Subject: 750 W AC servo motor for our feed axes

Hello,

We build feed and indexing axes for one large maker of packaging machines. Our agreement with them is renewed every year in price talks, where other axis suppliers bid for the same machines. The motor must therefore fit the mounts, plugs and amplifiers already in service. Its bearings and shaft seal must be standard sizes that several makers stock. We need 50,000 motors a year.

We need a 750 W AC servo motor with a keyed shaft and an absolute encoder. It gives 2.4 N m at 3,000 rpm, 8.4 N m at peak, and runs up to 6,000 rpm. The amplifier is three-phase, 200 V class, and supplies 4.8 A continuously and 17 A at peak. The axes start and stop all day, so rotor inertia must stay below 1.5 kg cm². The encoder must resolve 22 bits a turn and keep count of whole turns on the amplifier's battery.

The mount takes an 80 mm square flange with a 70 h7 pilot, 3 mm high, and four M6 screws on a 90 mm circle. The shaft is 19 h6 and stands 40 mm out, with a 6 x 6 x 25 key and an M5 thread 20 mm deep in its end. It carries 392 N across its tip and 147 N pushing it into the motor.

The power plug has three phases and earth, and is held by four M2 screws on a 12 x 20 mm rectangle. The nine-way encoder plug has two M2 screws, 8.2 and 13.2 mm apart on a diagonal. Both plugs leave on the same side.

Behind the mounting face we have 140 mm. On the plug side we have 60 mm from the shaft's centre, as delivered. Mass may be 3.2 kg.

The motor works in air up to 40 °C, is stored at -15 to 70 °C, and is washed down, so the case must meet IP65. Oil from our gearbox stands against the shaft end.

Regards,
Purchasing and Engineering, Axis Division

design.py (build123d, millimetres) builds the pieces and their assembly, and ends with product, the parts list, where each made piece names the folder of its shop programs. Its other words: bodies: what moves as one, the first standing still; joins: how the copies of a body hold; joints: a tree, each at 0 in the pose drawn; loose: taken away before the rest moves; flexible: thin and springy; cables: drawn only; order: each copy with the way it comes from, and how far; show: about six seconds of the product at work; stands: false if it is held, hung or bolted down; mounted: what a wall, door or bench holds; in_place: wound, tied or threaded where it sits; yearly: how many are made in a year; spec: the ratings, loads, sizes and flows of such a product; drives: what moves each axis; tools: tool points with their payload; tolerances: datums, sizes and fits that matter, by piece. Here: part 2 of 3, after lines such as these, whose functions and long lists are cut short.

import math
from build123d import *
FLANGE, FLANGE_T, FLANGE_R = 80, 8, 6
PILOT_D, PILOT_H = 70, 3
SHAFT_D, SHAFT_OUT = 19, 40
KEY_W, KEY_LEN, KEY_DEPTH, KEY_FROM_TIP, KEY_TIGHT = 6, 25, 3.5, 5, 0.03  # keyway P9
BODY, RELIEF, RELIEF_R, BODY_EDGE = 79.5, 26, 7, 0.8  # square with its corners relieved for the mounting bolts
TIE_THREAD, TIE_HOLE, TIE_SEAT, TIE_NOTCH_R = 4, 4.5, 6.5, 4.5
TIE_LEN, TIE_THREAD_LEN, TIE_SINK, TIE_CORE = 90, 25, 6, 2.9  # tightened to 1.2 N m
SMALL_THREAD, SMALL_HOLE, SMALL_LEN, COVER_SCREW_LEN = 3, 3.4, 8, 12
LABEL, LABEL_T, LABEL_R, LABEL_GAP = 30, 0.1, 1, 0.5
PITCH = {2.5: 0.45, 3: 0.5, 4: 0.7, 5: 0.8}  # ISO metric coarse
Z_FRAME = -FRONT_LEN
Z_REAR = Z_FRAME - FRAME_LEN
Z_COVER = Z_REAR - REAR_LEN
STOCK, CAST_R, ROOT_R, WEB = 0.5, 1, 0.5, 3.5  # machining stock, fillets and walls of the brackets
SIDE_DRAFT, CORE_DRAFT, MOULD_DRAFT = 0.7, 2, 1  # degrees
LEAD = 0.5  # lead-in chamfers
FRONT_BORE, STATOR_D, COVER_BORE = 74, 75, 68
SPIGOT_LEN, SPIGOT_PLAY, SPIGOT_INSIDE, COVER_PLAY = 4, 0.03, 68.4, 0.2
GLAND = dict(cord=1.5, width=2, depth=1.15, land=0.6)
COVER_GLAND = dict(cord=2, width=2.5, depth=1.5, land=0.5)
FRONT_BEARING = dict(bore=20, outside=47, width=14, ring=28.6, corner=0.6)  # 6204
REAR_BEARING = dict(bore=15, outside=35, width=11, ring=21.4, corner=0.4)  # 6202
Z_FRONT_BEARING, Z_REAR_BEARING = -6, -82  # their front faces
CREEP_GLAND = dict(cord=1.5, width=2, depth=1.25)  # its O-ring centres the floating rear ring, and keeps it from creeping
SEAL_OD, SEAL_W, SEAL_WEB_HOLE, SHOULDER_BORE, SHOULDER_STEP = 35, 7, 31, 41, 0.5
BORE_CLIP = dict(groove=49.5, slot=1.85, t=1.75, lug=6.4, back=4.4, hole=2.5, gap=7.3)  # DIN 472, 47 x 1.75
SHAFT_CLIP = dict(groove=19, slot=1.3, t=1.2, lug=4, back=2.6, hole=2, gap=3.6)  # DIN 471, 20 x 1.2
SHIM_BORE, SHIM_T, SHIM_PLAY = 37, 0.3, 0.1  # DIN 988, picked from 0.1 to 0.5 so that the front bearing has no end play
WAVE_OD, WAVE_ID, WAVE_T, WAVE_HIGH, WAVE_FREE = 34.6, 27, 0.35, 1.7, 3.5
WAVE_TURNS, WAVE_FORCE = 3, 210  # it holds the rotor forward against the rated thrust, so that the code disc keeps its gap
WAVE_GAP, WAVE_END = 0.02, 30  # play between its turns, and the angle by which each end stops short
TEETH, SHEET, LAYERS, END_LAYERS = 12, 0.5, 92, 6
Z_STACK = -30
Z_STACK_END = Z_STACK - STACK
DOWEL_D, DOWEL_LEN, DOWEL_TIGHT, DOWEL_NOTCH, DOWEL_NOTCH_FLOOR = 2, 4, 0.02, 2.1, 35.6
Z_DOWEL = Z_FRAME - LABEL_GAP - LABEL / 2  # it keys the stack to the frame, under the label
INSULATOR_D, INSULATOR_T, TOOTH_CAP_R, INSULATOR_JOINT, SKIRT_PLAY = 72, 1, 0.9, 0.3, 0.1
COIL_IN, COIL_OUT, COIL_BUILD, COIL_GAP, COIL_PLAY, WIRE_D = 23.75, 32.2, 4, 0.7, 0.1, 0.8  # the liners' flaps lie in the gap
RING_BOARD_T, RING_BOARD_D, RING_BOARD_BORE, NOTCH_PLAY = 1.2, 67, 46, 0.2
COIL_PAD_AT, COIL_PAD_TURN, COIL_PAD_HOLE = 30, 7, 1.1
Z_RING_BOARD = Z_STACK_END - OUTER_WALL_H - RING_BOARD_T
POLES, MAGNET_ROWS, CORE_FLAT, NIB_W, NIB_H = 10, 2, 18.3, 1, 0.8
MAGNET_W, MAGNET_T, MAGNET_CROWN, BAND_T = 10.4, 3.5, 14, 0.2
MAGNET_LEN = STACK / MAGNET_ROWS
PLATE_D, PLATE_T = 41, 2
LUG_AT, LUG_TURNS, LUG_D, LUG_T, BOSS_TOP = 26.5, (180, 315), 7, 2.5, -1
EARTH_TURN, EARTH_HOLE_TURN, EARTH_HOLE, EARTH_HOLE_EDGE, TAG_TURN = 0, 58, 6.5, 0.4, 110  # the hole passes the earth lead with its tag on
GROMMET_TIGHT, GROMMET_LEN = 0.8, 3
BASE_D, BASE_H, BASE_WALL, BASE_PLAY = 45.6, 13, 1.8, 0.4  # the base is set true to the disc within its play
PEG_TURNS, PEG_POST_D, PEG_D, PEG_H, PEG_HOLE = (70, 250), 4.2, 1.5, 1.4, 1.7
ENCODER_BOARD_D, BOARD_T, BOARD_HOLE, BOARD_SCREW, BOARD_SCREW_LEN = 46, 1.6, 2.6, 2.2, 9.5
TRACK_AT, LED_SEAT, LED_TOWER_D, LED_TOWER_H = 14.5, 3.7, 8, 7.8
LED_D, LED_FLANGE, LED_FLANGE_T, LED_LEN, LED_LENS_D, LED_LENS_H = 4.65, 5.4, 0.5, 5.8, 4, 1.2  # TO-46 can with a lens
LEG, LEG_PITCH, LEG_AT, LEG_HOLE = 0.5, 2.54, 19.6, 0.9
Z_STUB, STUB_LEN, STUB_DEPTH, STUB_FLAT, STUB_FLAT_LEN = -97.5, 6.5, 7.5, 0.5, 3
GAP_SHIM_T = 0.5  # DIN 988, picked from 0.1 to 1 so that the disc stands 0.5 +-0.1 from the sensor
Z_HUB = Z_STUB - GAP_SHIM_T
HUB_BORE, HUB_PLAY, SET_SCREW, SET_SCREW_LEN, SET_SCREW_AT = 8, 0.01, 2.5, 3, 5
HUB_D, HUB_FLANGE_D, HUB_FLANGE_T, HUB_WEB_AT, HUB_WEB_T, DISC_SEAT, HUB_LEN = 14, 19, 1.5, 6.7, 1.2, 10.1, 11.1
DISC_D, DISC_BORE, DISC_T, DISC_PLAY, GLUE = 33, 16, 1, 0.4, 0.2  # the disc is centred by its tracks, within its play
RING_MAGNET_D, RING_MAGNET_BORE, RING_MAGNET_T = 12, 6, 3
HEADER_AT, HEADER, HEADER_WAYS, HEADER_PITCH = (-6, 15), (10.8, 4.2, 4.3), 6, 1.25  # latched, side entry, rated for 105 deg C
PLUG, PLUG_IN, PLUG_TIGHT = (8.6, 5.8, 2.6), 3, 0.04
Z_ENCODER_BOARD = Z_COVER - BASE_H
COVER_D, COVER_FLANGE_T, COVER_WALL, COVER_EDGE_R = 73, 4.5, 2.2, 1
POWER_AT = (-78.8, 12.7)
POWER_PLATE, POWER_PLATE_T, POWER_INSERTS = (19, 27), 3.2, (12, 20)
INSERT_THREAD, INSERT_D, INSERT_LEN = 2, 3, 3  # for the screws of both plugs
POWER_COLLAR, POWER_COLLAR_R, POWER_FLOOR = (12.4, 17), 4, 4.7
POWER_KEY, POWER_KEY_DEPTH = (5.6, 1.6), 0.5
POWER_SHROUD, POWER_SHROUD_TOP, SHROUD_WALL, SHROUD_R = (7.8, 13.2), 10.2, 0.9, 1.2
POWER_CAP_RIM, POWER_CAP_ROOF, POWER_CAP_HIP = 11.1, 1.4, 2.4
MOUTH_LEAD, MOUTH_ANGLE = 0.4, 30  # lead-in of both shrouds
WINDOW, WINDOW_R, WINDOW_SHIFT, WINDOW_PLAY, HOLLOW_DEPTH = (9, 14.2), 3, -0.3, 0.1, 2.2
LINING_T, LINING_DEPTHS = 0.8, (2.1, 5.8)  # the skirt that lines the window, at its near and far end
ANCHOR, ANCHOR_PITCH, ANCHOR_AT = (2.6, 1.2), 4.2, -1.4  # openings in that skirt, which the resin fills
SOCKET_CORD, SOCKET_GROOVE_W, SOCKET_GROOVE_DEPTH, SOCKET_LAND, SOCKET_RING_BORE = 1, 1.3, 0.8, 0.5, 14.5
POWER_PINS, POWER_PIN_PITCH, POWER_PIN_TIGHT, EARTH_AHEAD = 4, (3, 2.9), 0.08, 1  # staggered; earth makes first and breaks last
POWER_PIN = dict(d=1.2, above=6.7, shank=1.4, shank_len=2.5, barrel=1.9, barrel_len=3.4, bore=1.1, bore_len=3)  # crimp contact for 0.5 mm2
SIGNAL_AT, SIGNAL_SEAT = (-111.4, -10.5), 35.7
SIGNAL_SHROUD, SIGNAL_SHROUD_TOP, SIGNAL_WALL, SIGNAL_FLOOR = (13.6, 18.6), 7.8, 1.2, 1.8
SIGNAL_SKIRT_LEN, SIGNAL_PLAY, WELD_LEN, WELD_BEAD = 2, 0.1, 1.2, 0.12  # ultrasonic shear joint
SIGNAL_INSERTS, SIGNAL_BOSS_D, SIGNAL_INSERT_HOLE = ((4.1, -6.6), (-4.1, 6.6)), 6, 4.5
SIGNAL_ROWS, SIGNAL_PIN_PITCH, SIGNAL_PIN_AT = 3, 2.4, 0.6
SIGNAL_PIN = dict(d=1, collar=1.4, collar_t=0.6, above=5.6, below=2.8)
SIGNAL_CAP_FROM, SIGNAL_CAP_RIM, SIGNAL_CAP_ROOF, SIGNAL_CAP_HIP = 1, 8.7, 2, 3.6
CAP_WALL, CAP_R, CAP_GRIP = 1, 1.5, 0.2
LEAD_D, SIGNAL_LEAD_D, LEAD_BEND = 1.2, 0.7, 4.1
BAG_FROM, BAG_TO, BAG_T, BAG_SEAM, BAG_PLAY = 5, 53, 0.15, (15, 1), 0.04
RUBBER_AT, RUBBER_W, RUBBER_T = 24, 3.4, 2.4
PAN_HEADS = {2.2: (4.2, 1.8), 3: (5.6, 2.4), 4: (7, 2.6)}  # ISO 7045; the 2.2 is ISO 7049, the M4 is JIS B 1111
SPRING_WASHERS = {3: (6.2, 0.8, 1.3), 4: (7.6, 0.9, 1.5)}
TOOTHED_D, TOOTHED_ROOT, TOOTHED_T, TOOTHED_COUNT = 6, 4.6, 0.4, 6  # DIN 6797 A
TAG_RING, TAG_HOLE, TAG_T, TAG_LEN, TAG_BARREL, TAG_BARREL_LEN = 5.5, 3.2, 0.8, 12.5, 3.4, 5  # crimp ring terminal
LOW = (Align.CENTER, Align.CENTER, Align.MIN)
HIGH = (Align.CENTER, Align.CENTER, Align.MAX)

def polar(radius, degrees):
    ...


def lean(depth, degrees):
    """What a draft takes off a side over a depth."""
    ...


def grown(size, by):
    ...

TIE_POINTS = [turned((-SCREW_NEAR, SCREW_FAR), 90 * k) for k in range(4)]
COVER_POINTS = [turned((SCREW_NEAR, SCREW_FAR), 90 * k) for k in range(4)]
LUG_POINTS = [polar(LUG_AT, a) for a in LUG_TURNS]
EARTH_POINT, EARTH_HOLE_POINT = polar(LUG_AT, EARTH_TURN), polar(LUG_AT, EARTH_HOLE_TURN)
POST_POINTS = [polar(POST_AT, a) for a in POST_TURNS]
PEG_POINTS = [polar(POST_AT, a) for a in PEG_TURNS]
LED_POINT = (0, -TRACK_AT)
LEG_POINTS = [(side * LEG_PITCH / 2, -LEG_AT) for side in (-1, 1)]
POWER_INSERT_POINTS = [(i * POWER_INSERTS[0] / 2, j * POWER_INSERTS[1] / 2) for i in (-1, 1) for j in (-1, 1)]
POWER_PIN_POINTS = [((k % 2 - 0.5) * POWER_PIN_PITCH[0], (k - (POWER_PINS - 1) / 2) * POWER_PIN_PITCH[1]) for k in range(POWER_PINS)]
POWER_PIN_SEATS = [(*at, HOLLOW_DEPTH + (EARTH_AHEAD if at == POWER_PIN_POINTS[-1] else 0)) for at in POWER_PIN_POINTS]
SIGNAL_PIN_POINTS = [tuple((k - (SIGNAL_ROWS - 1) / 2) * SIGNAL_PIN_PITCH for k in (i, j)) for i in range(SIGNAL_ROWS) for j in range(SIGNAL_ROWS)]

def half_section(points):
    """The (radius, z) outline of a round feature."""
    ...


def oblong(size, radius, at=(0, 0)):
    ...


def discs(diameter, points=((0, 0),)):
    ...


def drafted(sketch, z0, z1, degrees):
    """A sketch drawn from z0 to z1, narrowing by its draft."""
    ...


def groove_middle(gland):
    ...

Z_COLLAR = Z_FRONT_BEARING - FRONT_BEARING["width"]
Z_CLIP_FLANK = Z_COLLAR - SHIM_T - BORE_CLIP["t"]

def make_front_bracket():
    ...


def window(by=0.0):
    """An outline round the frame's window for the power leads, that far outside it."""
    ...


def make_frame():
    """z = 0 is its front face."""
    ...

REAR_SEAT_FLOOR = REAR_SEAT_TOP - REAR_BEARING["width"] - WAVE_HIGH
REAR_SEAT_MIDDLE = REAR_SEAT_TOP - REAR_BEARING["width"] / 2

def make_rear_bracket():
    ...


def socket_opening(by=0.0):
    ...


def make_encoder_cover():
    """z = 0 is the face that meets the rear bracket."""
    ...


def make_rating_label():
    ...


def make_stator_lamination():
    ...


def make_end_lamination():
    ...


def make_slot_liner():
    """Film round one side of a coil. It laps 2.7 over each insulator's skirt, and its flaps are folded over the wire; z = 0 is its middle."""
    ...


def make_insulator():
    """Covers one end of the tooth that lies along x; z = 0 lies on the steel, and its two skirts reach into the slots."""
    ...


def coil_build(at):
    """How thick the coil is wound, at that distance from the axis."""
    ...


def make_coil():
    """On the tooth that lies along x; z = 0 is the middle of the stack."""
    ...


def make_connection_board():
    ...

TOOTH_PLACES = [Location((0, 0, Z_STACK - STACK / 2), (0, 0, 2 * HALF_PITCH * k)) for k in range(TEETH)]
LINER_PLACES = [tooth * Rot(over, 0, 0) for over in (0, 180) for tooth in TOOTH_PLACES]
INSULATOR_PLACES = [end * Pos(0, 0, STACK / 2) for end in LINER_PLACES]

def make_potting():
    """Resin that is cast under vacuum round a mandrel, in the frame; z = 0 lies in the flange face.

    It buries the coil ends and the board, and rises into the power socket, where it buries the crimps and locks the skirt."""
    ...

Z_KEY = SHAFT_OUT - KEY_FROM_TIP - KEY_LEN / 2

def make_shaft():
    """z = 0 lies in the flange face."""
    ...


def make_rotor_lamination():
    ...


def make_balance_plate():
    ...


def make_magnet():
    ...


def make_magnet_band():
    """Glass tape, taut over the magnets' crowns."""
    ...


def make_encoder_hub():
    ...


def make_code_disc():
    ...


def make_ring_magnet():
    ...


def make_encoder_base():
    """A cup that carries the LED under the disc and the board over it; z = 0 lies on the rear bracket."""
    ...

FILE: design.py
def make_encoder_led():
    """In the base's coordinates; its legs are bent out under the disc and up to the board."""
    under, end, foot = -BASE_WALL / 2, -BASE_H - BOARD_T - 1, LED_FLANGE_T - LED_SEAT
    lens_r = (LED_LENS_D**2 / 4 + LED_LENS_H**2) / (2 * LED_LENS_H)
    with BuildPart() as led:
        with Locations((*LED_POINT, foot)):
            Cylinder(LED_FLANGE / 2, LED_FLANGE_T, align=HIGH)
            Cylinder(LED_D / 2, LED_LEN - LED_LENS_H, align=HIGH)
        with Locations((*LED_POINT, foot - LED_LEN + lens_r)):
            Sphere(lens_r)
        with BuildSketch(Plane.YZ, mode=Mode.PRIVATE) as leg:
            with BuildLine():
                FilletPolyline((-TRACK_AT, foot - LED_FLANGE_T / 2), (-TRACK_AT, under), (-LEG_AT, under), (-LEG_AT, end), radius=LEG)
            trace(line_width=LEG)
        for x, _ in LEG_POINTS:
            extrude(Pos(x, 0, 0) * leg.sketch, amount=LEG / 2, both=True)
    return led.part


def flipped(point):
    """The encoder board faces the rear: a point of the motor, in the board's coordinates."""
    return -point[0], point[1]


def make_encoder_board():
    with BuildPart() as board:
        Cylinder(ENCODER_BOARD_D / 2, BOARD_T, align=LOW)
        with Locations(*map(flipped, POST_POINTS)):
            Hole(BOARD_HOLE / 2)
        with Locations(*map(flipped, PEG_POINTS)):
            Hole(PEG_HOLE / 2)
        with Locations(*map(flipped, LEG_POINTS)):
            Hole(LEG_HOLE / 2)
    return board.part


def make_board_header():
    with BuildPart() as header:
        Box(*HEADER, align=LOW)
        with Locations((0, HEADER[1] / 2 - PLUG_IN + PLUG[1] / 2, HEADER[2] / 2)):
            Box(PLUG[0] - PLUG_TIGHT, *PLUG[1:], mode=Mode.SUBTRACT)
            with Locations((PLUG[0] / 4, 0, PLUG[2] / 2)):
                Box(1, PLUG[1], 1, mode=Mode.SUBTRACT)  # keyway
    return header.part


def make_harness_plug():
    with BuildPart() as plug:
        with Locations((0, HEADER[1] / 2 - PLUG_IN + PLUG[1] / 2, HEADER[2] / 2)):
            Box(*PLUG)
            with Locations((PLUG[0] / 4, 0, PLUG[2] / 2)):
                Box(1, PLUG[1], 1)  # key
    return plug.part


# ---- Sockets; z points away from the motor, x along its shaft


def shroud(size, wall, floor, top, bosses=()):
    """The room inside a socket's shroud, with the lead-in at its mouth; one corner is cut off, so that the plug fits one way."""
    x, y, throat = size[0] / 2 - wall, size[1] / 2 - wall, top - MOUTH_LEAD / lean(1, MOUTH_ANGLE)
    with BuildSketch() as section:
        Polygon((-x, -y), (x, -y), (x, y - wall), (x - wall, y), (-x, y), align=None)
        if bosses:
            add(discs(SIGNAL_BOSS_D, bosses), mode=Mode.SUBTRACT)
        fillet(section.vertices(), LEAD)
    with BuildPart() as room:
        add(drafted(section.sketch, throat, floor, MOULD_DRAFT / 2))
        add(drafted(offset(section.sketch, MOUTH_LEAD, mode=Mode.PRIVATE), top, throat, MOUTH_ANGLE))
    return room.part


def socket_groove(by):
    """An outline that far outside the O-ring's track, which runs round the window."""
    return window(SOCKET_LAND + SOCKET_GROOVE_W / 2 + by)


def lining_end():
    """The plane in which the power socket's skirt ends, just short of the frame's bore."""
    near, far = LINING_DEPTHS
    return Plane((0, 0, -(near + far) / 2), z_dir=(0, far - near, WINDOW[1]))


def lining():
    """The power socket's skirt, before it is hollowed."""
    with BuildPart() as skirt:
        add(drafted(window(-WINDOW_PLAY), 0, -LINING_DEPTHS[1], MOULD_DRAFT / 2))
        split(bisect_by=lining_end(), keep=Keep.TOP)
    return skirt.part


def socket_hollow():
    """The room for the contacts' barrels, inside the skirt and the plate."""
    depth = LINING_DEPTHS[1]
    with BuildPart() as hollow:
        add(drafted(window(-WINDOW_PLAY - LINING_T - lean(depth, MOULD_DRAFT / 2)), -depth, HOLLOW_DEPTH, MOULD_DRAFT / 2))
        with Locations((*POWER_PIN_POINTS[-1], HOLLOW_DEPTH)):
            Cylinder(POWER_PIN["barrel"] / 2 + WINDOW_PLAY, EARTH_AHEAD, align=LOW)
    return hollow.part


def anchors():
    """Two openings through both long sides of the skirt."""
    with BuildPart() as bars:
        with BuildSketch(Plane.YZ):
            with Locations((-ANCHOR_PITCH / 2, ANCHOR_AT), (ANCHOR_PITCH / 2, ANCHOR_AT)):
                RectangleRounded(*ANCHOR, LEAD / 2)
        extrude(amount=WINDOW[0], both=True)
    return bars.part


def socket_resin():
    """The potting's share of the window and the power socket."""
    skirt, hollow, pin = lining(), socket_hollow(), make_power_pin()
    with BuildPart() as resin:
        extrude(window(), amount=-BODY / 4)
        split(bisect_by=lining_end(), keep=Keep.BOTTOM)
        add([hollow, *(anchors() & skirt).solids()])
        add([Pos(seat) * pin for seat in POWER_PIN_SEATS], mode=Mode.SUBTRACT)
        with Locations(*POWER_PIN_SEATS):
            Cylinder(POWER_PIN["barrel"] / 2, POWER_PIN["barrel_len"], align=HIGH, mode=Mode.SUBTRACT)
    return resin.part


def signal_pins():
    pin = make_signal_pin()
    return [Pos(*at, SIGNAL_PIN_AT) * pin for at in SIGNAL_PIN_POINTS]


def make_power_socket():
    """The plug is screwed to four inserts in its plate; its skirt is cast into the stator's potting."""
    skirt, hollow, openings = lining(), socket_hollow(), anchors()
    with BuildPart() as socket:
        add(drafted(oblong(POWER_PLATE, LEAD), 0, POWER_PLATE_T, MOULD_DRAFT))
        chamfer(socket.faces().sort_by(Axis.Z)[-1].edges(), LEAD / 2)
        add(drafted(oblong(POWER_COLLAR, POWER_COLLAR_R), POWER_PLATE_T, POWER_FLOOR, 5 * MOULD_DRAFT))
        add(drafted(oblong(POWER_SHROUD, SHROUD_R), POWER_FLOOR, POWER_SHROUD_TOP, MOULD_DRAFT / 2))
        add(shroud(POWER_SHROUD, SHROUD_WALL, POWER_FLOOR, POWER_SHROUD_TOP), mode=Mode.SUBTRACT)
        # skirt, hollow, the contacts' holes and the O-ring's groove
        add(skirt)
        add([hollow, *openings.solids()], mode=Mode.SUBTRACT)
        with Locations(*POWER_PIN_POINTS):
            Hole((POWER_PIN["shank"] - POWER_PIN_TIGHT) / 2)
        with BuildSketch():
            add(socket_groove(SOCKET_GROOVE_W / 2))
            add(socket_groove(-SOCKET_GROOVE_W / 2), mode=Mode.SUBTRACT)
        extrude(amount=SOCKET_GROOVE_DEPTH, mode=Mode.SUBTRACT)
        with Locations(*POWER_INSERT_POINTS):
            Hole(INSERT_D / 2)
        # recess for the plug's key
        add(drafted(oblong(POWER_KEY, LEAD, (0, -POWER_INSERTS[1] / 2 - LEAD)), POWER_PLATE_T, POWER_PLATE_T - POWER_KEY_DEPTH, MOULD_DRAFT), mode=Mode.SUBTRACT)
    return socket.part


def encoder_socket(bead):
    """Moulded over its pins; the plug is screwed to two inserts in its corners. The bead on its skirt melts into the cover's opening."""
    skirt, pins = grown(SIGNAL_SHROUD, -SIGNAL_WALL), signal_pins()
    with BuildPart() as socket:
        add(drafted(oblong(SIGNAL_SHROUD, SHROUD_R), 0, SIGNAL_SHROUD_TOP, MOULD_DRAFT / 2))
        add(shroud(SIGNAL_SHROUD, SIGNAL_WALL, SIGNAL_FLOOR, SIGNAL_SHROUD_TOP, SIGNAL_INSERTS), mode=Mode.SUBTRACT)
        with Locations(*[(x, y, SIGNAL_SHROUD_TOP) for x, y in SIGNAL_INSERTS]):
            Cylinder(INSERT_D / 2, SIGNAL_INSERT_HOLE, align=HIGH, mode=Mode.SUBTRACT)
        add(drafted(oblong(skirt, SHROUD_R), 0, -SIGNAL_SKIRT_LEN, MOULD_DRAFT))
        add(drafted(socket_opening(bead), 0, -WELD_LEN, MOULD_DRAFT))
        add(drafted(oblong(grown(skirt, -SIGNAL_WALL), LEAD), -SIGNAL_SKIRT_LEN, 0, MOULD_DRAFT), mode=Mode.SUBTRACT)
        add(pins, mode=Mode.SUBTRACT)
    return socket.part


def make_encoder_socket():
    """As welded."""
    return encoder_socket(0)


def pin_line(d, collar, collar_t, above, below):
    """(radius, z) of a contact pin; its collar stands on z = 0."""
    r, point = d / 2, d / 5
    return [(0, -below), (r - point, -below), (r, point - below), (r, 0), (collar / 2, 0), (collar / 2, collar_t), (r, collar_t), (r, above - point), (r - point, above), (0, above)]


def crimp_pin_line(d, above, shank, shank_len, barrel, barrel_len, bore, bore_len):
    """(radius, z) of a crimp contact; its barrel's shoulder lies on z = 0, and its shank is knurled."""
    r, point, ramp, mouth = d / 2, d / 5, shank - d, -barrel_len
    return [(0, mouth + bore_len), (bore / 2, mouth + bore_len), (bore / 2, mouth), (barrel / 2, mouth), (barrel / 2, 0), (shank / 2, 0),
            (shank / 2, shank_len - ramp), (r, shank_len), (r, above - point), (r - point, above), (0, above)]


def contact_pin(line):
    with BuildPart() as pin:
        revolve(half_section(line), Axis.Z)
    return pin.part


def make_power_pin():
    return contact_pin(crimp_pin_line(**POWER_PIN))


def make_signal_pin():
    return contact_pin(pin_line(**SIGNAL_PIN))


def dust_cap(size, root, start, top, rim, roof, hip):
    """A soft cap with a hipped roof, stretched over a shroud that rises from root to top; z = 0 is its mouth."""
    inside = grown(size, -CAP_GRIP / 2 - lean(start - root, MOULD_DRAFT / 2))
    outside, ridge = grown(inside, CAP_WALL), grown(inside, CAP_WALL - hip)
    with BuildPart() as cap:
        add(drafted(oblong(outside, CAP_R), 0, rim - start, MOULD_DRAFT / 2))
        fillet(cap.faces().sort_by(Axis.Z)[-1].edges(), LEAD)
        loft([Pos(0, 0, rim - start) * oblong(grown(inside, LEAD / 4), SHROUD_R), Pos(0, 0, rim - start + roof) * oblong(ridge, LEAD)], ruled=True)
        add(drafted(oblong(inside, SHROUD_R), 0, top - start, MOULD_DRAFT / 2), mode=Mode.SUBTRACT)
        loft([Pos(0, 0, top - start) * oblong(grown(inside, -LEAD), SHROUD_R), Pos(0, 0, top - start + roof) * oblong(grown(ridge, -LEAD), LEAD)], ruled=True, mode=Mode.SUBTRACT)
    return cap.part


def make_power_cap():
    return dust_cap(POWER_SHROUD, POWER_FLOOR, POWER_FLOOR, POWER_SHROUD_TOP, POWER_CAP_RIM, POWER_CAP_ROOF, POWER_CAP_HIP)


def make_encoder_cap():
    return dust_cap(SIGNAL_SHROUD, 0, SIGNAL_CAP_FROM, SIGNAL_SHROUD_TOP, SIGNAL_CAP_RIM, SIGNAL_CAP_ROOF, SIGNAL_CAP_HIP)


# ---- Bought parts


def balls(ring, width, play=0.0):
    """The track that the balls sweep in the inner ring's raceway."""
    ball = width / 4
    with BuildPart() as track:
        with Locations((0, 0, width / 2)):
            Torus(ring / 2 + 0.75 * ball, ball - play)
    return track.part


def inner_ring(bore, outside, width, ring, corner):
    with BuildPart() as part:
        Cylinder(ring / 2, width, align=LOW)
        Hole(bore / 2)
        chamfer(part.edges().filter_by(GeomType.CIRCLE).group_by(SortBy.RADIUS)[0], corner)
        add(balls(ring, width), mode=Mode.SUBTRACT)
    return part.part


def outer_ring(bore, outside, width, ring, corner):
    """With the balls and both shields."""
    r, shield, land, sunk = outside / 2, ring / 2 + 0.05, (outside + bore - ring) / 2, 0.3
    with BuildPart() as part:
        revolve(half_section([(shield, sunk), (land, sunk), (land, 0), (r - corner, 0), (r, corner), (r, width - corner), (r - corner, width), (land, width), (land, width - sunk), (shield, width - sunk)]), Axis.Z)
        add(balls(ring, width, play=0.01))
    return part.part


def make_front_inner_ring():
    return inner_ring(**FRONT_BEARING)


def make_front_outer_ring():
    return outer_ring(**FRONT_BEARING)


def make_rear_inner_ring():
    return inner_ring(**REAR_BEARING)


def make_rear_outer_ring():
    return outer_ring(**REAR_BEARING)


def make_oil_seal():
    """Its back lies on z = 0; the sprung lip faces the gearbox's oil."""
    r, w = SHAFT_D / 2, SEAL_W
    h = SEAL_OD / 2 - r
    case = [(0.93, 0), (1, 0.1), (1, 0.9), (0.93, 1), (0.76, 1), (0.72, 0.95), (0.72, 0.28)]
    lip = [(0.3, 0.28), (0.25, 0.42), (0.3, 0.56), (0.3, 0.76), (0.36, 0.8), (0.36, 0.88), (0.3, 0.95), (0.23, 0.95), (0, 0.72), (0.205, 0.28), (0.22, 0)]
    with BuildPart() as seal:
        with BuildSketch(Plane.XZ):
            Polygon(*[(r + a * h, b * w) for a, b in case], *[(r + a * w, b * w) for a, b in lip], align=None)
            with Locations((r + 0.34 * w, 0.66 * w)):
                Circle(0.07 * w)  # garter spring
        revolve(axis=Axis.Z)
    return seal.part


def make_bore_circlip():
    outer, lug, back, hole, gap = BORE_CLIP["groove"] / 2, *(BORE_CLIP[k] for k in ("lug", "back", "hole", "gap"))
    reach, across = outer - lug + hole, gap / 2 + hole
    turn = math.asin(across / reach)
    with BuildPart() as ring:
        with BuildSketch() as flat:
            Circle(outer + back)
            with Locations((0, -0.2 * back)):
                Circle(outer - 0.8 * back, mode=Mode.SUBTRACT)
            with Locations(Rot(0, 0, math.degrees(turn)) * Pos(-gap / 4, -outer)):
                Rectangle(2 * hole + gap / 2, 2 * lug)
            mirror(about=Plane.YZ)
            Circle(outer, mode=Mode.INTERSECT)
            Rectangle(gap, 2 * outer, align=(Align.CENTER, Align.MAX), mode=Mode.SUBTRACT)
            fillet(flat.vertices(), 0.2 * back)
            with Locations(*[(side * across, -reach * math.cos(turn)) for side in (-1, 1)]):
                Circle(hole / 2, mode=Mode.SUBTRACT)
        extrude(amount=BORE_CLIP["t"])
    return ring.part


def make_shaft_circlip():
    inner, lug, back, hole, gap = SHAFT_CLIP["groove"] / 2, *(SHAFT_CLIP[k] for k in ("lug", "back", "hole", "gap"))
    across = (gap + lug) / 2
    down = math.sqrt((inner + lug - hole) ** 2 - across**2)
    with BuildPart() as ring:
        with BuildSketch() as flat:
            with Locations((0, 0.2 * back)):
                Circle(inner + 0.8 * back)
            with Locations((-across, -0.6 * inner), (across, -0.6 * inner)):
                Rectangle(lug, inner + lug, align=(Align.CENTER, Align.MAX))
            Circle(inner + lug, mode=Mode.INTERSECT)
            Circle(inner, mode=Mode.SUBTRACT)
            Rectangle(gap, inner + 2 * lug, align=(Align.CENTER, Align.MAX), mode=Mode.SUBTRACT)
            fillet(flat.vertices(), 0.15 * back)
            with Locations((-across, -down), (across, -down)):
                Circle(hole / 2, mode=Mode.SUBTRACT)
        extrude(amount=SHAFT_CLIP["t"])
    return ring.part


def plain_ring(outside, bore, thick):
    with BuildPart() as ring:
        Cylinder(outside / 2, thick, align=LOW)
        Hole(bore / 2)
    return ring.part


def make_shim_ring():
    return plain_ring(FRONT_BEARING["outside"] - SHIM_PLAY, SHIM_BORE, SHIM_T)


def make_gap_shim():
    return plain_ring(HUB_D, HUB_BORE, GAP_SHIM_T)


def make_wave_washer():
    """Flat wire in nested turns of three waves, pressed from its free height to its working height."""
    pitch = WAVE_T + WAVE_GAP
    wave = (WAVE_HIGH - WAVE_T - (WAVE_TURNS - 1) * pitch) / 2
    angles = range(WAVE_END, 360 * WAVE_TURNS - WAVE_END, 10)
    rims = [Edge.make_spline([(*polar(d / 2, a), wave + polar(wave, 3 * a)[1] + a // 360 * pitch) for a in angles]) for d in (WAVE_ID, WAVE_OD)]
    with BuildPart() as washer:
        extrude(Face.make_surface_from_curves(*rims), amount=WAVE_T, dir=(0, 0, 1))
    return washer.part


O_RINGS = {"front": (FRONT_BORE - 2 * GLAND["cord"], GLAND["cord"]), "rear": (STATOR_D - 2 * GLAND["cord"], GLAND["cord"]),
           "cover": (COVER_BORE - 2 * COVER_GLAND["cord"], COVER_GLAND["cord"]), "bearing": (REAR_BEARING["outside"], CREEP_GLAND["cord"])}


def o_ring(bore, cord):
    with BuildPart() as ring:
        Torus((bore + cord) / 2, cord / 2)
    return ring.part


def make_front_o_ring():
    return o_ring(*O_RINGS["front"])


def make_rear_o_ring():
    return o_ring(*O_RINGS["rear"])


def make_cover_o_ring():
    return o_ring(*O_RINGS["cover"])


def make_bearing_o_ring():
    return o_ring(*O_RINGS["bearing"])


def make_socket_o_ring():
    """A round O-ring, laid into the oblong groove."""
    path = socket_groove(0).wire()
    with BuildPart() as ring:
        with BuildSketch(Plane(path @ 0, z_dir=path % 0)):
            Circle(SOCKET_CORD / 2)
        sweep(path=path)
    return ring.part


def make_key():
    with BuildPart() as key:
        with BuildSketch():
            SlotOverall(KEY_LEN, KEY_W)
        extrude(amount=KEY_W)
        chamfer(key.edges().group_by(Axis.Z)[0] + key.edges().group_by(Axis.Z)[-1], 0.3)
    return key.part


def pan_screw(thread, length, point=0.12):
    """Cross-recessed pan head; z = 0 is under the head."""
    (head, high), r = PAN_HEADS[thread], thread / 2
    with BuildPart() as screw:
        revolve(half_section([(0, -length), (0.76 * r, -length), (r, point * thread - length), (r, 0), (head / 2, 0), (head / 2, 0.7 * high, 0.3 * high), (0.28 * head, high), (0, high)]), Axis.Z)
        with Locations(Pos(0, 0, high), Location((0, 0, high), (0, 0, 90))):
            Box(0.5 * head, 0.11 * head, 0.6 * high, align=HIGH, mode=Mode.SUBTRACT)
    return screw.part


def make_tie_screw():
    return pan_screw(TIE_THREAD, TIE_LEN)


def make_cover_screw():
    return pan_screw(SMALL_THREAD, COVER_SCREW_LEN)


def make_small_screw():
    return pan_screw(SMALL_THREAD, SMALL_LEN)


def make_board_screw():
    return pan_screw(BOARD_SCREW, BOARD_SCREW_LEN, point=0.8)


def make_set_screw():
    """z = 0 is the face with the hexagon socket."""
    with BuildPart() as screw:
        Cylinder(SET_SCREW / 2, SET_SCREW_LEN, align=HIGH)
        chamfer(screw.edges().group_by(Axis.Z)[0], 0.12 * SET_SCREW)
        with BuildSketch():
            RegularPolygon(0.26 * SET_SCREW, 6, major_radius=False)
        extrude(amount=-0.4 * SET_SCREW_LEN, mode=Mode.SUBTRACT)
    return screw.part


def make_plug_insert():
    """z = 0 is its top."""
    with BuildPart() as insert:
        Cylinder(INSERT_D / 2, INSERT_LEN, align=HIGH)
        Hole(INSERT_THREAD / 2)
    return insert.part


def make_stator_dowel():
    with BuildPart() as dowel:
        Cylinder(DOWEL_D / 2, DOWEL_LEN, align=LOW)
        chamfer(dowel.edges().filter_by(GeomType.CIRCLE), DOWEL_D / 10)
    return dowel.part


def spring_washer(thread):
    outside, thick, wide = SPRING_WASHERS[thread]
    with BuildPart() as washer:
        Cylinder(outside / 2, thick, align=LOW)
        Hole(outside / 2 - wide)
        with Locations(Location((outside / 2, 0, thick / 2), (30, 0, 0))):
            Box(outside / 2, 0.25, 4 * thick, mode=Mode.SUBTRACT)
    return washer.part


def make_tie_washer():
    return spring_washer(TIE_THREAD)


def make_small_washer():
    return spring_washer(SMALL_THREAD)


def make_toothed_washer():
    """Its twisted teeth are pressed flat."""
    with BuildPart() as washer:
        with BuildSketch():
            with PolarLocations(TOOTHED_ROOT / 2, TOOTHED_COUNT):
                Rectangle(TOOTHED_D - TOOTHED_ROOT + LEAD, TOOTHED_D / 4)
            Circle(TOOTHED_ROOT / 2)
            Circle(TOOTHED_D / 2, mode=Mode.INTERSECT)
            Circle(TAG_HOLE / 2, mode=Mode.SUBTRACT)
        extrude(amount=TOOTHED_T)
    return washer.part


def make_lead_grommet():
    """Threaded on the earth lead; it keeps the motor's air from the encoder."""
    return plain_ring(EARTH_HOLE + GROMMET_TIGHT, LEAD_D, GROMMET_LEN)


TAG_MOUTH = TAG_LEN - TAG_RING / 2


def make_earth_tag():
    """Its barrel lies along x."""
    neck = TAG_MOUTH - TAG_BARREL_LEN
    with BuildPart() as tag:
        with BuildSketch():
            Circle(TAG_RING / 2)
            Rectangle(neck + LEAD, TAG_BARREL - LEAD, align=(Align.MIN, Align.CENTER))
            Circle(TAG_HOLE / 2, mode=Mode.SUBTRACT)
        extrude(amount=TAG_T)
        with BuildSketch(Plane.YZ.offset(neck)):
            with Locations((0, TAG_BARREL / 2)):
                Circle(TAG_BARREL / 2)
                Circle(TAG_BARREL / 2 - TAG_T - 0.05, mode=Mode.SUBTRACT)
        extrude(amount=TAG_BARREL_LEN)
    return tag.part


def round_shaft(by):
    """An outline that lies taut round the shaft's end and its key, that far outside them."""
    r, top = SHAFT_D / 2, SHAFT_D / 2 - KEY_DEPTH + KEY_W
    reach = math.hypot(KEY_W / 2, top)
    touch = polar(r, math.degrees(math.acos(r / reach) - math.atan2(top, KEY_W / 2)))
    with BuildSketch() as sketch:
        with BuildLine():
            ThreePointArc(touch, (0, r), (-touch[0], touch[1]))
            Polyline((-touch[0], touch[1]), (-KEY_W / 2, -top), (KEY_W / 2, -top), touch)
        make_face()
        offset(amount=by)
    return sketch.sketch


def make_shaft_bag():
    shoulder, pinch = SHAFT_OUT + LEAD, (BAG_SEAM[0] / SHAFT_D, BAG_SEAM[1] / SHAFT_D, 1)
    skins = [(round_shaft(BAG_PLAY + BAG_T), BAG_TO, Mode.ADD), (round_shaft(BAG_PLAY), BAG_TO - 1, Mode.SUBTRACT)]
    seams = [scale(section, pinch, about=(0, 0, 0)) for section, _, _ in skins]
    with BuildPart() as bag:
        for (section, end, mode), seam in zip(skins, seams):
            extrude(Pos(0, 0, BAG_FROM) * section, amount=shoulder - BAG_FROM, mode=mode)
            loft([Pos(0, 0, shoulder) * section, Pos(0, 0, end) * seam], ruled=True, mode=mode)
    return bag.part


def make_rubber_band():
    with BuildPart() as band:
        extrude(round_shaft(BAG_PLAY + BAG_T + RUBBER_T), amount=RUBBER_W / 2, both=True)
        fillet(band.edges().filter_by(Plane.XY), 0.45 * RUBBER_W)
        extrude(round_shaft(BAG_PLAY + BAG_T), amount=RUBBER_W, both=True, mode=Mode.SUBTRACT)
    return band.part


# ---- Places: the motor lies on its side, with the shaft along x and the sockets up

AXIS_HEIGHT = FLANGE / 2
MOTOR = Location(Plane.YZ.shift_origin((0, 0, AXIS_HEIGHT)))
POWER = Pos(*POWER_AT, AXIS_HEIGHT + BODY / 2)
SIGNAL = Pos(*SIGNAL_AT, AXIS_HEIGHT + SIGNAL_SEAT)


def station(z, at=(0, 0), turn=0):
    return MOTOR * Location((*at, z), (0, 0, turn))


def rearward(z, at=(0, 0)):
    """A station for what faces the rear."""
    return MOTOR * Location((*at, z), (0, 180, 0))


Z_TIE_SEAT, Z_COVER_SEAT, Z_TAG = Z_REAR - TIE_SEAT, Z_COVER - COVER_FLANGE_T, Z_COVER - TOOTHED_T
Z_HUB_WEB, Z_BOARD_BACK = Z_HUB - HUB_WEB_AT - HUB_WEB_T, Z_ENCODER_BOARD - BOARD_T
TIE_WASHER_T, SMALL_WASHER_T = SPRING_WASHERS[TIE_THREAD][1], SPRING_WASHERS[SMALL_THREAD][1]
SET_SCREW_TOP = HUB_BORE / 2 - STUB_FLAT + SET_SCREW_LEN

if __name__ == "__main__":
    stator_lamination, end_lamination, rotor_lamination = make_stator_lamination(), make_end_lamination(), make_rotor_lamination()
    slot_liner, insulator, plug_insert = make_slot_liner(), make_insulator(), make_plug_insert()
    coil, magnet, balance_plate, power_pin, signal_pin = make_coil(), make_magnet(), make_balance_plate(), make_power_pin(), make_signal_pin()
    tie_screw, cover_screw, small_screw, board_screw = make_tie_screw(), make_cover_screw(), make_small_screw(), make_board_screw()
    tie_washer, small_washer = make_tie_washer(), make_small_washer()

    layers = [station(Z_STACK - SHEET * (k + 1)) for k in range(LAYERS)]
    assembly = Compound(children=[
        station(0) * make_front_bracket(),  # Front bracket-1
        station(Z_FRAME) * make_frame(),  # Frame-1
        station(Z_REAR) * make_rear_bracket(),  # Rear bracket-1
        station(Z_COVER) * make_encoder_cover(),  # Encoder cover-1
        Location((Z_FRAME - LABEL_GAP - LABEL / 2, -BODY / 2, AXIS_HEIGHT), (90, 0, 0)) * make_rating_label(),  # Rating label-1
        *[rearward(Z_TIE_SEAT, at) * tie_washer for at in TIE_POINTS],  # Tie washer
        *[rearward(Z_TIE_SEAT - TIE_WASHER_T, at) * tie_screw for at in TIE_POINTS],  # Tie screw
        *[rearward(Z_COVER_SEAT, at) * small_washer for at in COVER_POINTS],  # Spring washer
        *[rearward(Z_COVER_SEAT - SMALL_WASHER_T, at) * cover_screw for at in COVER_POINTS],  # Cover screw
        station(Z_FRAME - groove_middle(GLAND)) * make_front_o_ring(),  # Front O-ring-1
        station(Z_REAR + groove_middle(GLAND)) * make_rear_o_ring(),  # Rear O-ring-1
        station(Z_COVER - groove_middle(COVER_GLAND)) * make_cover_o_ring(),  # Cover O-ring-1
        station(PILOT_H - SEAL_W) * make_oil_seal(),  # Oil seal-1
        *[layer * stator_lamination for layer in layers[END_LAYERS:-END_LAYERS]],  # Stator lamination
        *[layer * end_lamination for layer in layers[:END_LAYERS] + layers[-END_LAYERS:]],  # End lamination
        Location((Z_DOWEL, -BODY / 2, AXIS_HEIGHT), (-90, 0, 0)) * make_stator_dowel(),  # Stator dowel-1
        *[MOTOR * place * slot_liner for place in LINER_PLACES],  # Slot liner
        *[MOTOR * place * insulator for place in INSULATOR_PLACES],  # Insulator
        *[MOTOR * place * coil for place in TOOTH_PLACES],  # Coil
        station(Z_RING_BOARD) * make_connection_board(),  # Connection board-1
        station(0) * make_potting(),  # Potting-1
        station(Z_COVER + EARTH_HOLE_EDGE, EARTH_HOLE_POINT) * make_lead_grommet(),  # Lead grommet-1
        rearward(Z_COVER, EARTH_POINT) * make_toothed_washer(),  # Toothed washer-1
        rearward(Z_TAG, EARTH_POINT) * Rot(0, 0, 180 - TAG_TURN) * make_earth_tag(),  # Earth tag-1
        rearward(Z_TAG - TAG_T, EARTH_POINT) * small_washer,  # Spring washer-5
        rearward(Z_TAG - TAG_T - SMALL_WASHER_T, EARTH_POINT) * small_screw,  # Earth screw-1
        station(0) * make_shaft(),  # Shaft-1
        Location((Z_KEY, 0, AXIS_HEIGHT - SHAFT_D / 2 + KEY_DEPTH), (180, 0, 0)) * make_key(),  # Key-1
        *[layer * rotor_lamination for layer in layers],  # Rotor lamination
        *[station(z) * balance_plate for z in (Z_STACK, Z_STACK_END - PLATE_T)],  # Balance plate
        *[station(Z_STACK - MAGNET_LEN * (row + 1), turn=360 / POLES * k) * magnet for row in range(MAGNET_ROWS) for k in range(POLES)],  # Rotor magnet
        station(Z_STACK_END) * make_magnet_band(),  # Rotor band-1
        station(Z_COLLAR) * make_front_inner_ring(),  # Front bearing inner ring-1
        station(Z_COLLAR) * make_front_outer_ring(),  # Front bearing outer ring-1
        station(Z_COLLAR - SHIM_T) * make_shim_ring(),  # Shim ring-1
        station(Z_CLIP_FLANK) * make_bore_circlip(),  # Bore circlip-1
        station(Z_FRONT_BEARING) * make_shaft_circlip(),  # Shaft circlip-1
        station(Z_REAR_BEARING - REAR_BEARING["width"]) * make_rear_inner_ring(),  # Rear bearing inner ring-1
        station(Z_REAR_BEARING - REAR_BEARING["width"]) * make_rear_outer_ring(),  # Rear bearing outer ring-1
        station(Z_REAR + REAR_SEAT_FLOOR) * make_wave_washer(),  # Wave washer-1
        station(Z_REAR + REAR_SEAT_MIDDLE) * make_bearing_o_ring(),  # Bearing O-ring-1
        station(Z_COVER) * make_encoder_base(),  # Encoder base-1
        station(Z_COVER) * make_encoder_led(),  # Encoder LED-1
        *[rearward(Z_COVER - LUG_T, at) * small_screw for at in LUG_POINTS],  # Encoder screw, thread lock
        station(Z_HUB) * make_gap_shim(),  # Gap shim-1
        station(Z_HUB) * make_encoder_hub(),  # Encoder hub-1
        Location((Z_HUB - SET_SCREW_AT, 0, AXIS_HEIGHT - SET_SCREW_TOP), (180, 0, 0)) * make_set_screw(),  # Set screw, thread lock-1
        station(Z_HUB - DISC_SEAT) * make_code_disc(),  # Code disc-1
        rearward(Z_HUB_WEB) * make_ring_magnet(),  # Turn-count magnet-1
        rearward(Z_HUB_WEB) * small_screw,  # Encoder screw, thread lock-3
        rearward(Z_ENCODER_BOARD) * make_encoder_board(),  # Encoder board-1
        *[rearward(Z_BOARD_BACK, at) * board_screw for at in POST_POINTS],  # Board screw
        rearward(Z_BOARD_BACK, HEADER_AT) * make_board_header(),  # Board header-1
        rearward(Z_BOARD_BACK, HEADER_AT) * make_harness_plug(),  # Harness plug-1
        POWER * make_power_socket(),  # Power socket-1
        POWER * Pos(0, 0, SOCKET_GROOVE_DEPTH / 2) * make_socket_o_ring(),  # Socket O-ring-1
        *[POWER * Pos(seat) * power_pin for seat in POWER_PIN_SEATS],  # Power pin
        *[POWER * Pos(*at, POWER_PLATE_T) * plug_insert for at in POWER_INSERT_POINTS],  # Plug insert
        POWER * Pos(0, 0, POWER_FLOOR) * make_power_cap(),  # Power cap-1
        SIGNAL * make_encoder_socket(),  # Encoder socket-1
        *[SIGNAL * Pos(*at, SIGNAL_PIN_AT) * signal_pin for at in SIGNAL_PIN_POINTS],  # Signal pin
        *[SIGNAL * Pos(*at, SIGNAL_SHROUD_TOP) * plug_insert for at in SIGNAL_INSERTS],  # Plug insert
        SIGNAL * Pos(0, 0, SIGNAL_CAP_FROM) * make_encoder_cap(),  # Encoder cap-1
        station(0) * make_shaft_bag(),  # Shaft bag-1
        station(RUBBER_AT) * make_rubber_band(),  # Rubber band-1
    ])


def copies(name, count, first=1):
    return [f"{name}-{k}" for k in range(first, first + count)]


def spot(z, at=(0, 0)):
    """A point of the motor, in the product's frame."""
    return [z, at[0], AXIS_HEIGHT + at[1]]


FRONT, REAR, UP, DOWN, NEAR = [1, 0, 0], [-1, 0, 0], [0, 0, 1], [0, 0, -1], [0, -1, 0]
STATOR_STACK = [*copies("End lamination", END_LAYERS), *copies("Stator lamination", LAYERS - 2 * END_LAYERS), *copies("End lamination", END_LAYERS, END_LAYERS + 1)]
ROTOR_STACK, COILS, MAGNETS = copies("Rotor lamination", LAYERS), copies("Coil", TEETH), copies("Rotor magnet", POLES * MAGNET_ROWS)
LINERS, INSULATORS = copies("Slot liner", 2 * TEETH), copies("Insulator", 2 * TEETH)
POWER_PIN_COPIES, SIGNAL_PIN_COPIES = copies("Power pin", POWER_PINS), copies("Signal pin", SIGNAL_ROWS**2)
POWER_INSERT_COPIES = copies("Plug insert", len(POWER_INSERT_POINTS))
SIGNAL_INSERT_COPIES = copies("Plug insert", len(SIGNAL_INSERTS), len(POWER_INSERT_POINTS) + 1)
ENCODER_SCREW, HUB_SCREW = "Encoder screw, thread lock", "Set screw, thread lock"
FRONT_BEARING_NAME, REAR_BEARING_NAME = (f"deep-groove ball bearing {kind}-2Z C3, {sizes['bore']} x {sizes['outside']} x {sizes['width']}" for kind, sizes in ((6204, FRONT_BEARING), (6202, REAR_BEARING)))
LENGTH_BAND, COVER_BAND = 0.05, [-0.15, 0.15]
STATOR_BAND = [-0.01, 0.08]  # 0.06 to 0.18 tight in the frame: the loosest fit holds to 90 deg C, the mean one to 160
FRONT_K5, REAR_K5 = [-0.003, 0.006], [-0.004, 0.004]
Z_HARNESS_LOOP, HARNESS_LOOP_AT, HARNESS_LOOP_R, HARNESS_LOOP_TURNS = -118.3, (-4, 8), 16, (170, 270, 10)
Z_HARNESS_TOP, HARNESS_TOP, HARNESS_PITCH = -117.3, (2, 27), 0.9


def wire(d, finish, *points):
    return {"d": d, "finish": finish, "through": [["stator", list(at), list(way)] for at, way in points]}


def socket_exit(pin, heading):
    """A power lead's way from its pin's crimp, through the frame's window, to behind the connection board."""
    x, y = (a + b for a, b in zip(POWER_AT, POWER_PIN_POINTS[pin]))
    tail = [x, y, AXIS_HEIGHT + BODY / 2 + POWER_PIN_SEATS[pin][2] - POWER_PIN["barrel_len"]]
    past_board = spot((Z_RING_BOARD + Z_REAR + SPIGOT_LEN) / 2, (y, math.sqrt((RING_BOARD_D / 2 + LEAD_D / 4) ** 2 - y * y)))
    return (tail, DOWN), (past_board, heading)


def phase_lead(pin, pad, finish):
    """It ends in a loop behind the board, where it is soldered through the frame's open end."""
    start = socket_exit(pin, [-1.3, -0.5, -1])
    run = Vector(0, pad[0] - start[1][0][1], AXIS_HEIGHT + pad[1] - start[1][0][2]).normalized()
    over = Vector(spot(Z_RING_BOARD - LEAD_BEND, pad)) - run * LEAD_BEND
    return wire(LEAD_D, finish, *start, (over, run), (spot(Z_RING_BOARD, pad), FRONT))


def round_about(z, centre, radius, turns, way):
    """Points and headings along an arc; way is +1 for anticlockwise."""
    return [(spot(z, [a + b for a, b in zip(centre, polar(radius, turn))]), [0, *polar(way, turn + 90)]) for turn in turns]


def earth_lead():
    """It runs straight through the rear bracket, so that its tag is screwed on in view, with the motor closed."""
    level, mouth = Z_TAG - TAG_BARREL / 2, Vector(*EARTH_POINT) + Vector(*polar(TAG_MOUTH, TAG_TURN))
    run = (mouth - Vector(*EARTH_HOLE_POINT)).normalized()
    over = Vector(*EARTH_HOLE_POINT) + run * LEAD_BEND
    through = [(spot(z, EARTH_HOLE_POINT), REAR) for z in (Z_COVER + WEB, Z_COVER)]
    return wire(LEAD_D, "green plastic", *socket_exit(POWER_PINS - 1, [-0.9, -0.3, -1]), *through,
                (spot(Z_COVER - LEAD_BEND, (over.X, over.Y)), [0, run.X, run.Y]), (spot(level, (mouth.X, mouth.Y)), [0, *polar(-1, TAG_TURN)]))


def coil_lead(pad):
    return wire(WIRE_D, "copper", (spot(Z_STACK_END - INSULATOR_T - coil_build(COIL_PAD_AT), pad), REAR), (spot(Z_RING_BOARD, pad), REAR))


def signal_lead(way, pin, finish):
    """It lies in a loop behind the board, so that its plug is reached with the cover lifted off."""
    (x, y), inward = SIGNAL_PIN_POINTS[pin], way - (HEADER_WAYS - 1) / 2
    tail = [SIGNAL_AT[0] + x, SIGNAL_AT[1] + y, AXIS_HEIGHT + SIGNAL_SEAT + SIGNAL_PIN_AT - SIGNAL_PIN["below"]]
    loop = round_about(Z_HARNESS_LOOP, HARNESS_LOOP_AT, HARNESS_LOOP_R - inward * HARNESS_PITCH, HARNESS_LOOP_TURNS, 1)
    over = spot(Z_HARNESS_TOP, (HARNESS_TOP[0], HARNESS_TOP[1] - inward * HARNESS_PITCH)), [0.4, -1, 0]
    plug = (HEADER_AT[0] + inward * HEADER_PITCH, HEADER_AT[1] + HEADER[1] / 2 - PLUG_IN + PLUG[1])
    return wire(SIGNAL_LEAD_D, finish, (tail, DOWN), *loop, over, (spot(Z_BOARD_BACK - HEADER[2] / 2, plug), DOWN))


def put(names, way, travel):
    return {"put": [names] if isinstance(names, str) else names, "from": way, "travel": travel}


def places(*points):
    """Faces in the chain of lengths that sets the wave washer's force and the code disc's gap; points are (x, z)."""
    return [{"at": [x, 0, z], "place": LENGTH_BAND} for x, z in points]


def groove_floor(bore, root, way, gland):
    """The floor of an O-ring's groove, to ISO 3601-2."""
    return {"at": [bore / 2 - gland["depth"], 0, root + way * groove_middle(gland)], "size": "h9", "ra": 1.6}


def made(folder, material, finish):
    return {"folder": folder, "material": material, "finish": finish}


def bought(name, material, finish, grams):
    return {"bought": name, "material": material, "finish": finish, "grams": grams}


product = {
    "name": "AC servo motor, 750 W, with oil seal, keyed shaft and absolute encoder",
    "yearly": 50000,
    "pieces": {
        "Front bracket": made("front_bracket", "aluminium A380", "cast aluminium"),
        "Frame": made("frame", "aluminium 6063-T6", "#1f1b1b paint"),
        "Rear bracket": made("rear_bracket", "aluminium A380", "#1b1b1b paint"),
        "Encoder cover": made("encoder_cover", "PBT-GF30", "#1e1e1e plastic"),
        "Rating label": made("rating_label", "PET", "white plastic"),
        "Stator lamination": made("stator_lamination", "electrical steel M400-50A", "steel"),
        "End lamination": made("end_lamination", "electrical steel M400-50A", "steel"),
        "Slot liner": made("slot_liner", "PET", "#e8e2cf plastic"),
        "Insulator": made("insulator", "PBT-GF30 V0", "#e6dfc8 plastic"),
        "Connection board": made("connection_board", "FR4", "green"),
        "Shaft": made("shaft", "steel C45", "ground steel"),
        "Rotor lamination": made("rotor_lamination", "electrical steel M400-50A", "steel"),
        "Balance plate": made("balance_plate", "brass C260", "brass"),
        "Encoder hub": made("encoder_hub", "aluminium 6061-T6", "aluminium"),
        "Encoder base": made("encoder_base", "PPS-GF40", "black plastic"),
        "Encoder board": made("encoder_board", "FR4", "green"),
        "Power socket": made("power_socket", "PBT-GF30 V0", "#242424 plastic"),
        "Encoder socket": made("encoder_socket", "PBT-GF30", "black plastic"),
        "Power pin": made("power_pin", "brass C260", "gold"),
        "Signal pin": made("signal_pin", "brass C260", "gold"),
        "Power cap": made("power_cap", "TPE", "#0c0c0e plastic"),
        "Encoder cap": made("encoder_cap", "TPE", "#0c0c0e plastic"),
        "Coil": bought(f"enamelled copper wire {WIRE_D} mm, grade 2, class F, wound on the tooth, 33 turns", "copper", "copper", 17.9),
        "Potting": bought("epoxy potting resin for vacuum casting, mineral-filled, class F, UL 94 V-0", "epoxy", "#3a2c26 plastic", 65),  # with the resin between the wires
        "Rotor magnet": bought(f"sintered neodymium magnet N42SH, loaf {MAGNET_W} x {MAGNET_T} x {MAGNET_LEN:g}", "neodymium magnet", "nickel", 5.7),
        "Rotor band": bought("glass banding tape 0.2 mm, epoxy prepreg", "glass fibre", "#c9b98a plastic", 2.3),
        "Front bearing inner ring": bought(FRONT_BEARING_NAME, "bearing steel 100Cr6", "bright steel", 33),
        "Front bearing outer ring": bought(FRONT_BEARING_NAME, "bearing steel 100Cr6", "bright steel", 73),
        "Rear bearing inner ring": bought(REAR_BEARING_NAME, "bearing steel 100Cr6", "bright steel", 14),
        "Rear bearing outer ring": bought(REAR_BEARING_NAME, "bearing steel 100Cr6", "bright steel", 31),
        "Bore circlip": bought("bore circlip DIN 472 47 x 1.75, groove 49.5 x 1.85", "spring steel", "blackened spring steel", 6.5),
        "Shim ring": bought(f"shim ring {SHIM_BORE} x {FRONT_BEARING['outside']} x {SHIM_T}, steel, DIN 988", "spring steel", "bright steel", 1.5),
        "Gap shim": bought(f"shim ring {HUB_BORE} x {HUB_D} x {GAP_SHIM_T}, steel, DIN 988", "spring steel", "bright steel", 0.4),
        "Shaft circlip": bought("shaft circlip DIN 471 20 x 1.2, groove 19 x 1.3", "spring steel", "blackened spring steel", 1.3),
        "Wave washer": {**bought(f"wave spring washer for bearing 6202, {WAVE_OD} x {WAVE_ID} x {WAVE_T}, {WAVE_TURNS} nested turns, {WAVE_FREE} free, {WAVE_FORCE} N at {WAVE_HIGH}", "spring steel", "bright steel", 2.8), "flexible": True},
        "Oil seal": bought(f"rotary shaft seal {SHAFT_D} x {SEAL_OD} x {SEAL_W}, type A, FKM", "rubber FKM", "black rubber", 10),
        **{f"{name.capitalize()} O-ring": {"bought": f"ORING {bore:g}x{cord}"} for name, (bore, cord) in O_RINGS.items()},
        "Socket O-ring": bought(f"O-ring {SOCKET_RING_BORE} x {SOCKET_CORD}, NBR", "rubber NBR", "black rubber", 0.05),
        "Key": bought("parallel key DIN6885 A 6 x 6 x 25, steel C45", "steel C45", "bright steel", 6.7),
        "Tie screw": {**bought(f"long pan head screw JIS B 1111, M{TIE_THREAD} x {TIE_LEN}, class 8.8", "bolt steel 23MnB4", "zinc steel", 9.5),
                      "threads": [{"male": True, "d": TIE_THREAD, "pitch": PITCH[TIE_THREAD], "from": [0, 0, TIE_THREAD_LEN - TIE_LEN], "to": [0, 0, -TIE_LEN]}]},
        "Cover screw": {"bought": f"ISO7045 M{SMALL_THREAD}x{COVER_SCREW_LEN}", "finish": "zinc steel"},
        "Earth screw": {"bought": f"ISO7045 M{SMALL_THREAD}x{SMALL_LEN}", "finish": "stainless steel"},
        ENCODER_SCREW: {"bought": f"ISO7045 M{SMALL_THREAD}x{SMALL_LEN}", "finish": "stainless steel"},
        HUB_SCREW: {"bought": f"ISO4026 M{SET_SCREW}x{SET_SCREW_LEN}", "finish": "stainless steel"},
        "Plug insert": {"bought": f"INSERT M{INSERT_THREAD}x{INSERT_LEN}", "finish": "nickel"},
        "Stator dowel": {"bought": f"ISO2338 {DOWEL_D}x{DOWEL_LEN}"},
        "Board screw": {"bought": f"TAPPING {BOARD_SCREW}x{BOARD_SCREW_LEN}"},
        "Tie washer": bought("spring lock washer M4, DIN 127 B, 4.1 x 7.6 x 0.9", "spring steel", "zinc steel", 0.2),
        "Spring washer": bought("spring lock washer M3, DIN 127 B, 3.1 x 6.2 x 0.8", "spring steel", "zinc steel", 0.12),
        "Lead grommet": bought(f"single-wire seal, silicone, for a {EARTH_HOLE} bore and a {LEAD_D} lead", "silicone", "grey rubber", 0.14),
        "Toothed washer": bought("toothed lock washer M3, DIN 6797 A, 3.2 x 6 x 0.4", "spring steel", "zinc steel", 0.04),
        "Earth tag": bought("crimp ring terminal M3, bare, 0.5 to 1.5 mm2", "copper, tinned", "tinned", 0.45),
        "Code disc": bought(f"encoder code disc {DISC_D} x {DISC_BORE} x {DISC_T}, 1,024-line nonius tracks and a centring circle, chrome on glass, chrome toward the sensor", "glass", "clear", 1.6),
        "Turn-count magnet": bought(f"ring magnet {RING_MAGNET_D} x {RING_MAGNET_BORE} x {RING_MAGNET_T}, magnetised across, neodymium N42SH", "neodymium magnet", "nickel", 1.9),
        "Encoder LED": bought("point-source infrared LED with collimating lens, TO-46, 850 nm, 20 mA, parallel within 1.5 deg", "steel, glass", "nickel", 0.35),
        "Board header": bought(f"wire-to-board header, {HEADER_PITCH} pitch, 6 ways, side entry, for a latched plug, 1 A, rated for 105 deg C", "PA6", "#efe9d8 plastic", 0.3),
        "Harness plug": bought(f"wire-to-board plug, {HEADER_PITCH} pitch, 6 ways, keyed and latched, of the header's series, 1 A, rated for 105 deg C", "PBT", "white plastic", 0.15),
        "Shaft bag": bought("polythene bag, packing for the shaft", "LDPE", "clear", 0.4),
        "Rubber band": bought("rubber band, packing", "rubber NR", "#d9a012 rubber", 0.6),
    },
    "bodies": {
        "stator": ["Front bracket-1"],
        "rotor": ["Shaft-1", "Key-1", *ROTOR_STACK, *copies("Balance plate", 2), *MAGNETS, "Rotor band-1", "Front bearing inner ring-1", "Rear bearing inner ring-1",
                  "Shaft circlip-1", "Gap shim-1", "Encoder hub-1", "Code disc-1", "Turn-count magnet-1", f"{ENCODER_SCREW}-3", f"{HUB_SCREW}-1"],
        "bag": ["Shaft bag-1", "Rubber band-1"],
        "power cap": ["Power cap-1"],
        "encoder cap": ["Encoder cap-1"],
    },
    "joins": [
        *[[a, b, "glue"] for a, b in zip(STATOR_STACK, STATOR_STACK[1:])],  # bonding varnish
        *[[sheet, "Frame-1", "press"] for sheet in STATOR_STACK],
        ["Stator dowel-1", "Frame-1", "press"],
        ["Lead grommet-1", "Rear bracket-1", "press"],
        *[[coil, end, "tie"] for coil, end in zip(2 * COILS, INSULATORS)],
        *[["Connection board-1", end, "glue"] for end in INSULATORS[TEETH:]],
        *[["Potting-1", piece, "glue"] for piece in ["Frame-1", "Connection board-1", "Power socket-1", *INSULATORS, *LINERS, *COILS]],
        *[[sheet, "Shaft-1", "press"] for sheet in [*ROTOR_STACK, *copies("Balance plate", 2)]],
        *[[magnet, "Rotor band-1", "glue"] for magnet in MAGNETS],
        *[[magnet, f"Balance plate-{k // POLES + 1}", "glue"] for k, magnet in enumerate(MAGNETS)],
        ["Front bearing inner ring-1", "Shaft-1", "press"],
        ["Rear bearing inner ring-1", "Shaft-1", "press"],
        ["Key-1", "Shaft-1", "press"],
        ["Bore circlip-1", "Front bracket-1", "snap"],
        ["Shaft circlip-1", "Shaft-1", "snap"],
        ["Oil seal-1", "Front bracket-1", "press"],
        ["Code disc-1", "Encoder hub-1", "glue"],
        ["Turn-count magnet-1", "Encoder hub-1", "glue"],
        ["Encoder LED-1", "Encoder base-1", "glue"],
        ["Board header-1", "Encoder board-1", "solder"],
        ["Harness plug-1", "Board header-1", "press"],  # it is held by its own latch
        ["Encoder socket-1", "Encoder cover-1", "weld"],  # ultrasonic, all round
        *[[pin, "Power socket-1", "press"] for pin in POWER_PIN_COPIES],
        *[[insert, "Power socket-1", "press"] for insert in POWER_INSERT_COPIES],  # set hot
        *[[insert, "Encoder socket-1", "press"] for insert in SIGNAL_INSERT_COPIES],
        *[["Encoder socket-1", pin, "overmould"] for pin in SIGNAL_PIN_COPIES],
        ["Rating label-1", "Frame-1", "glue"],
        ["Rubber band-1", "Shaft bag-1", "tie"],  # it grips by its own stretch
    ],
    "joints": [
        {"name": "shaft", "type": "hinge", "on": "stator", "moves": "rotor", "at": spot(0), "axis": FRONT},
        {"name": "bag", "type": "slide", "on": "rotor", "moves": "bag", "at": spot(SHAFT_OUT), "axis": FRONT, "range": [0, 45], "loose": True},
        {"name": "power cap", "type": "slide", "on": "stator", "moves": "power cap", "at": [*POWER_AT, AXIS_HEIGHT + BODY / 2 + POWER_FLOOR], "axis": UP, "range": [0, 20], "loose": True},
        {"name": "encoder cap", "type": "slide", "on": "stator", "moves": "encoder cap", "at": [*SIGNAL_AT, AXIS_HEIGHT + SIGNAL_SEAT], "axis": UP, "range": [0, 20], "loose": True},
    ],
    # The winding gives 2.7 N m at 4.8 A and 9 N m at 17 A, before friction and iron loss; 3,000 rpm rated, 6,000 at most.
    "drives": [{"joint": "shaft", "by": ["Coil-1", "Rotor magnet-1"], "rated": 2.4, "peak": 8.4, "speed": 36000, "brake": False}],
    "tools": [{"on": "Shaft-1", "at": spot(SHAFT_OUT), "payload_kg": 40}],
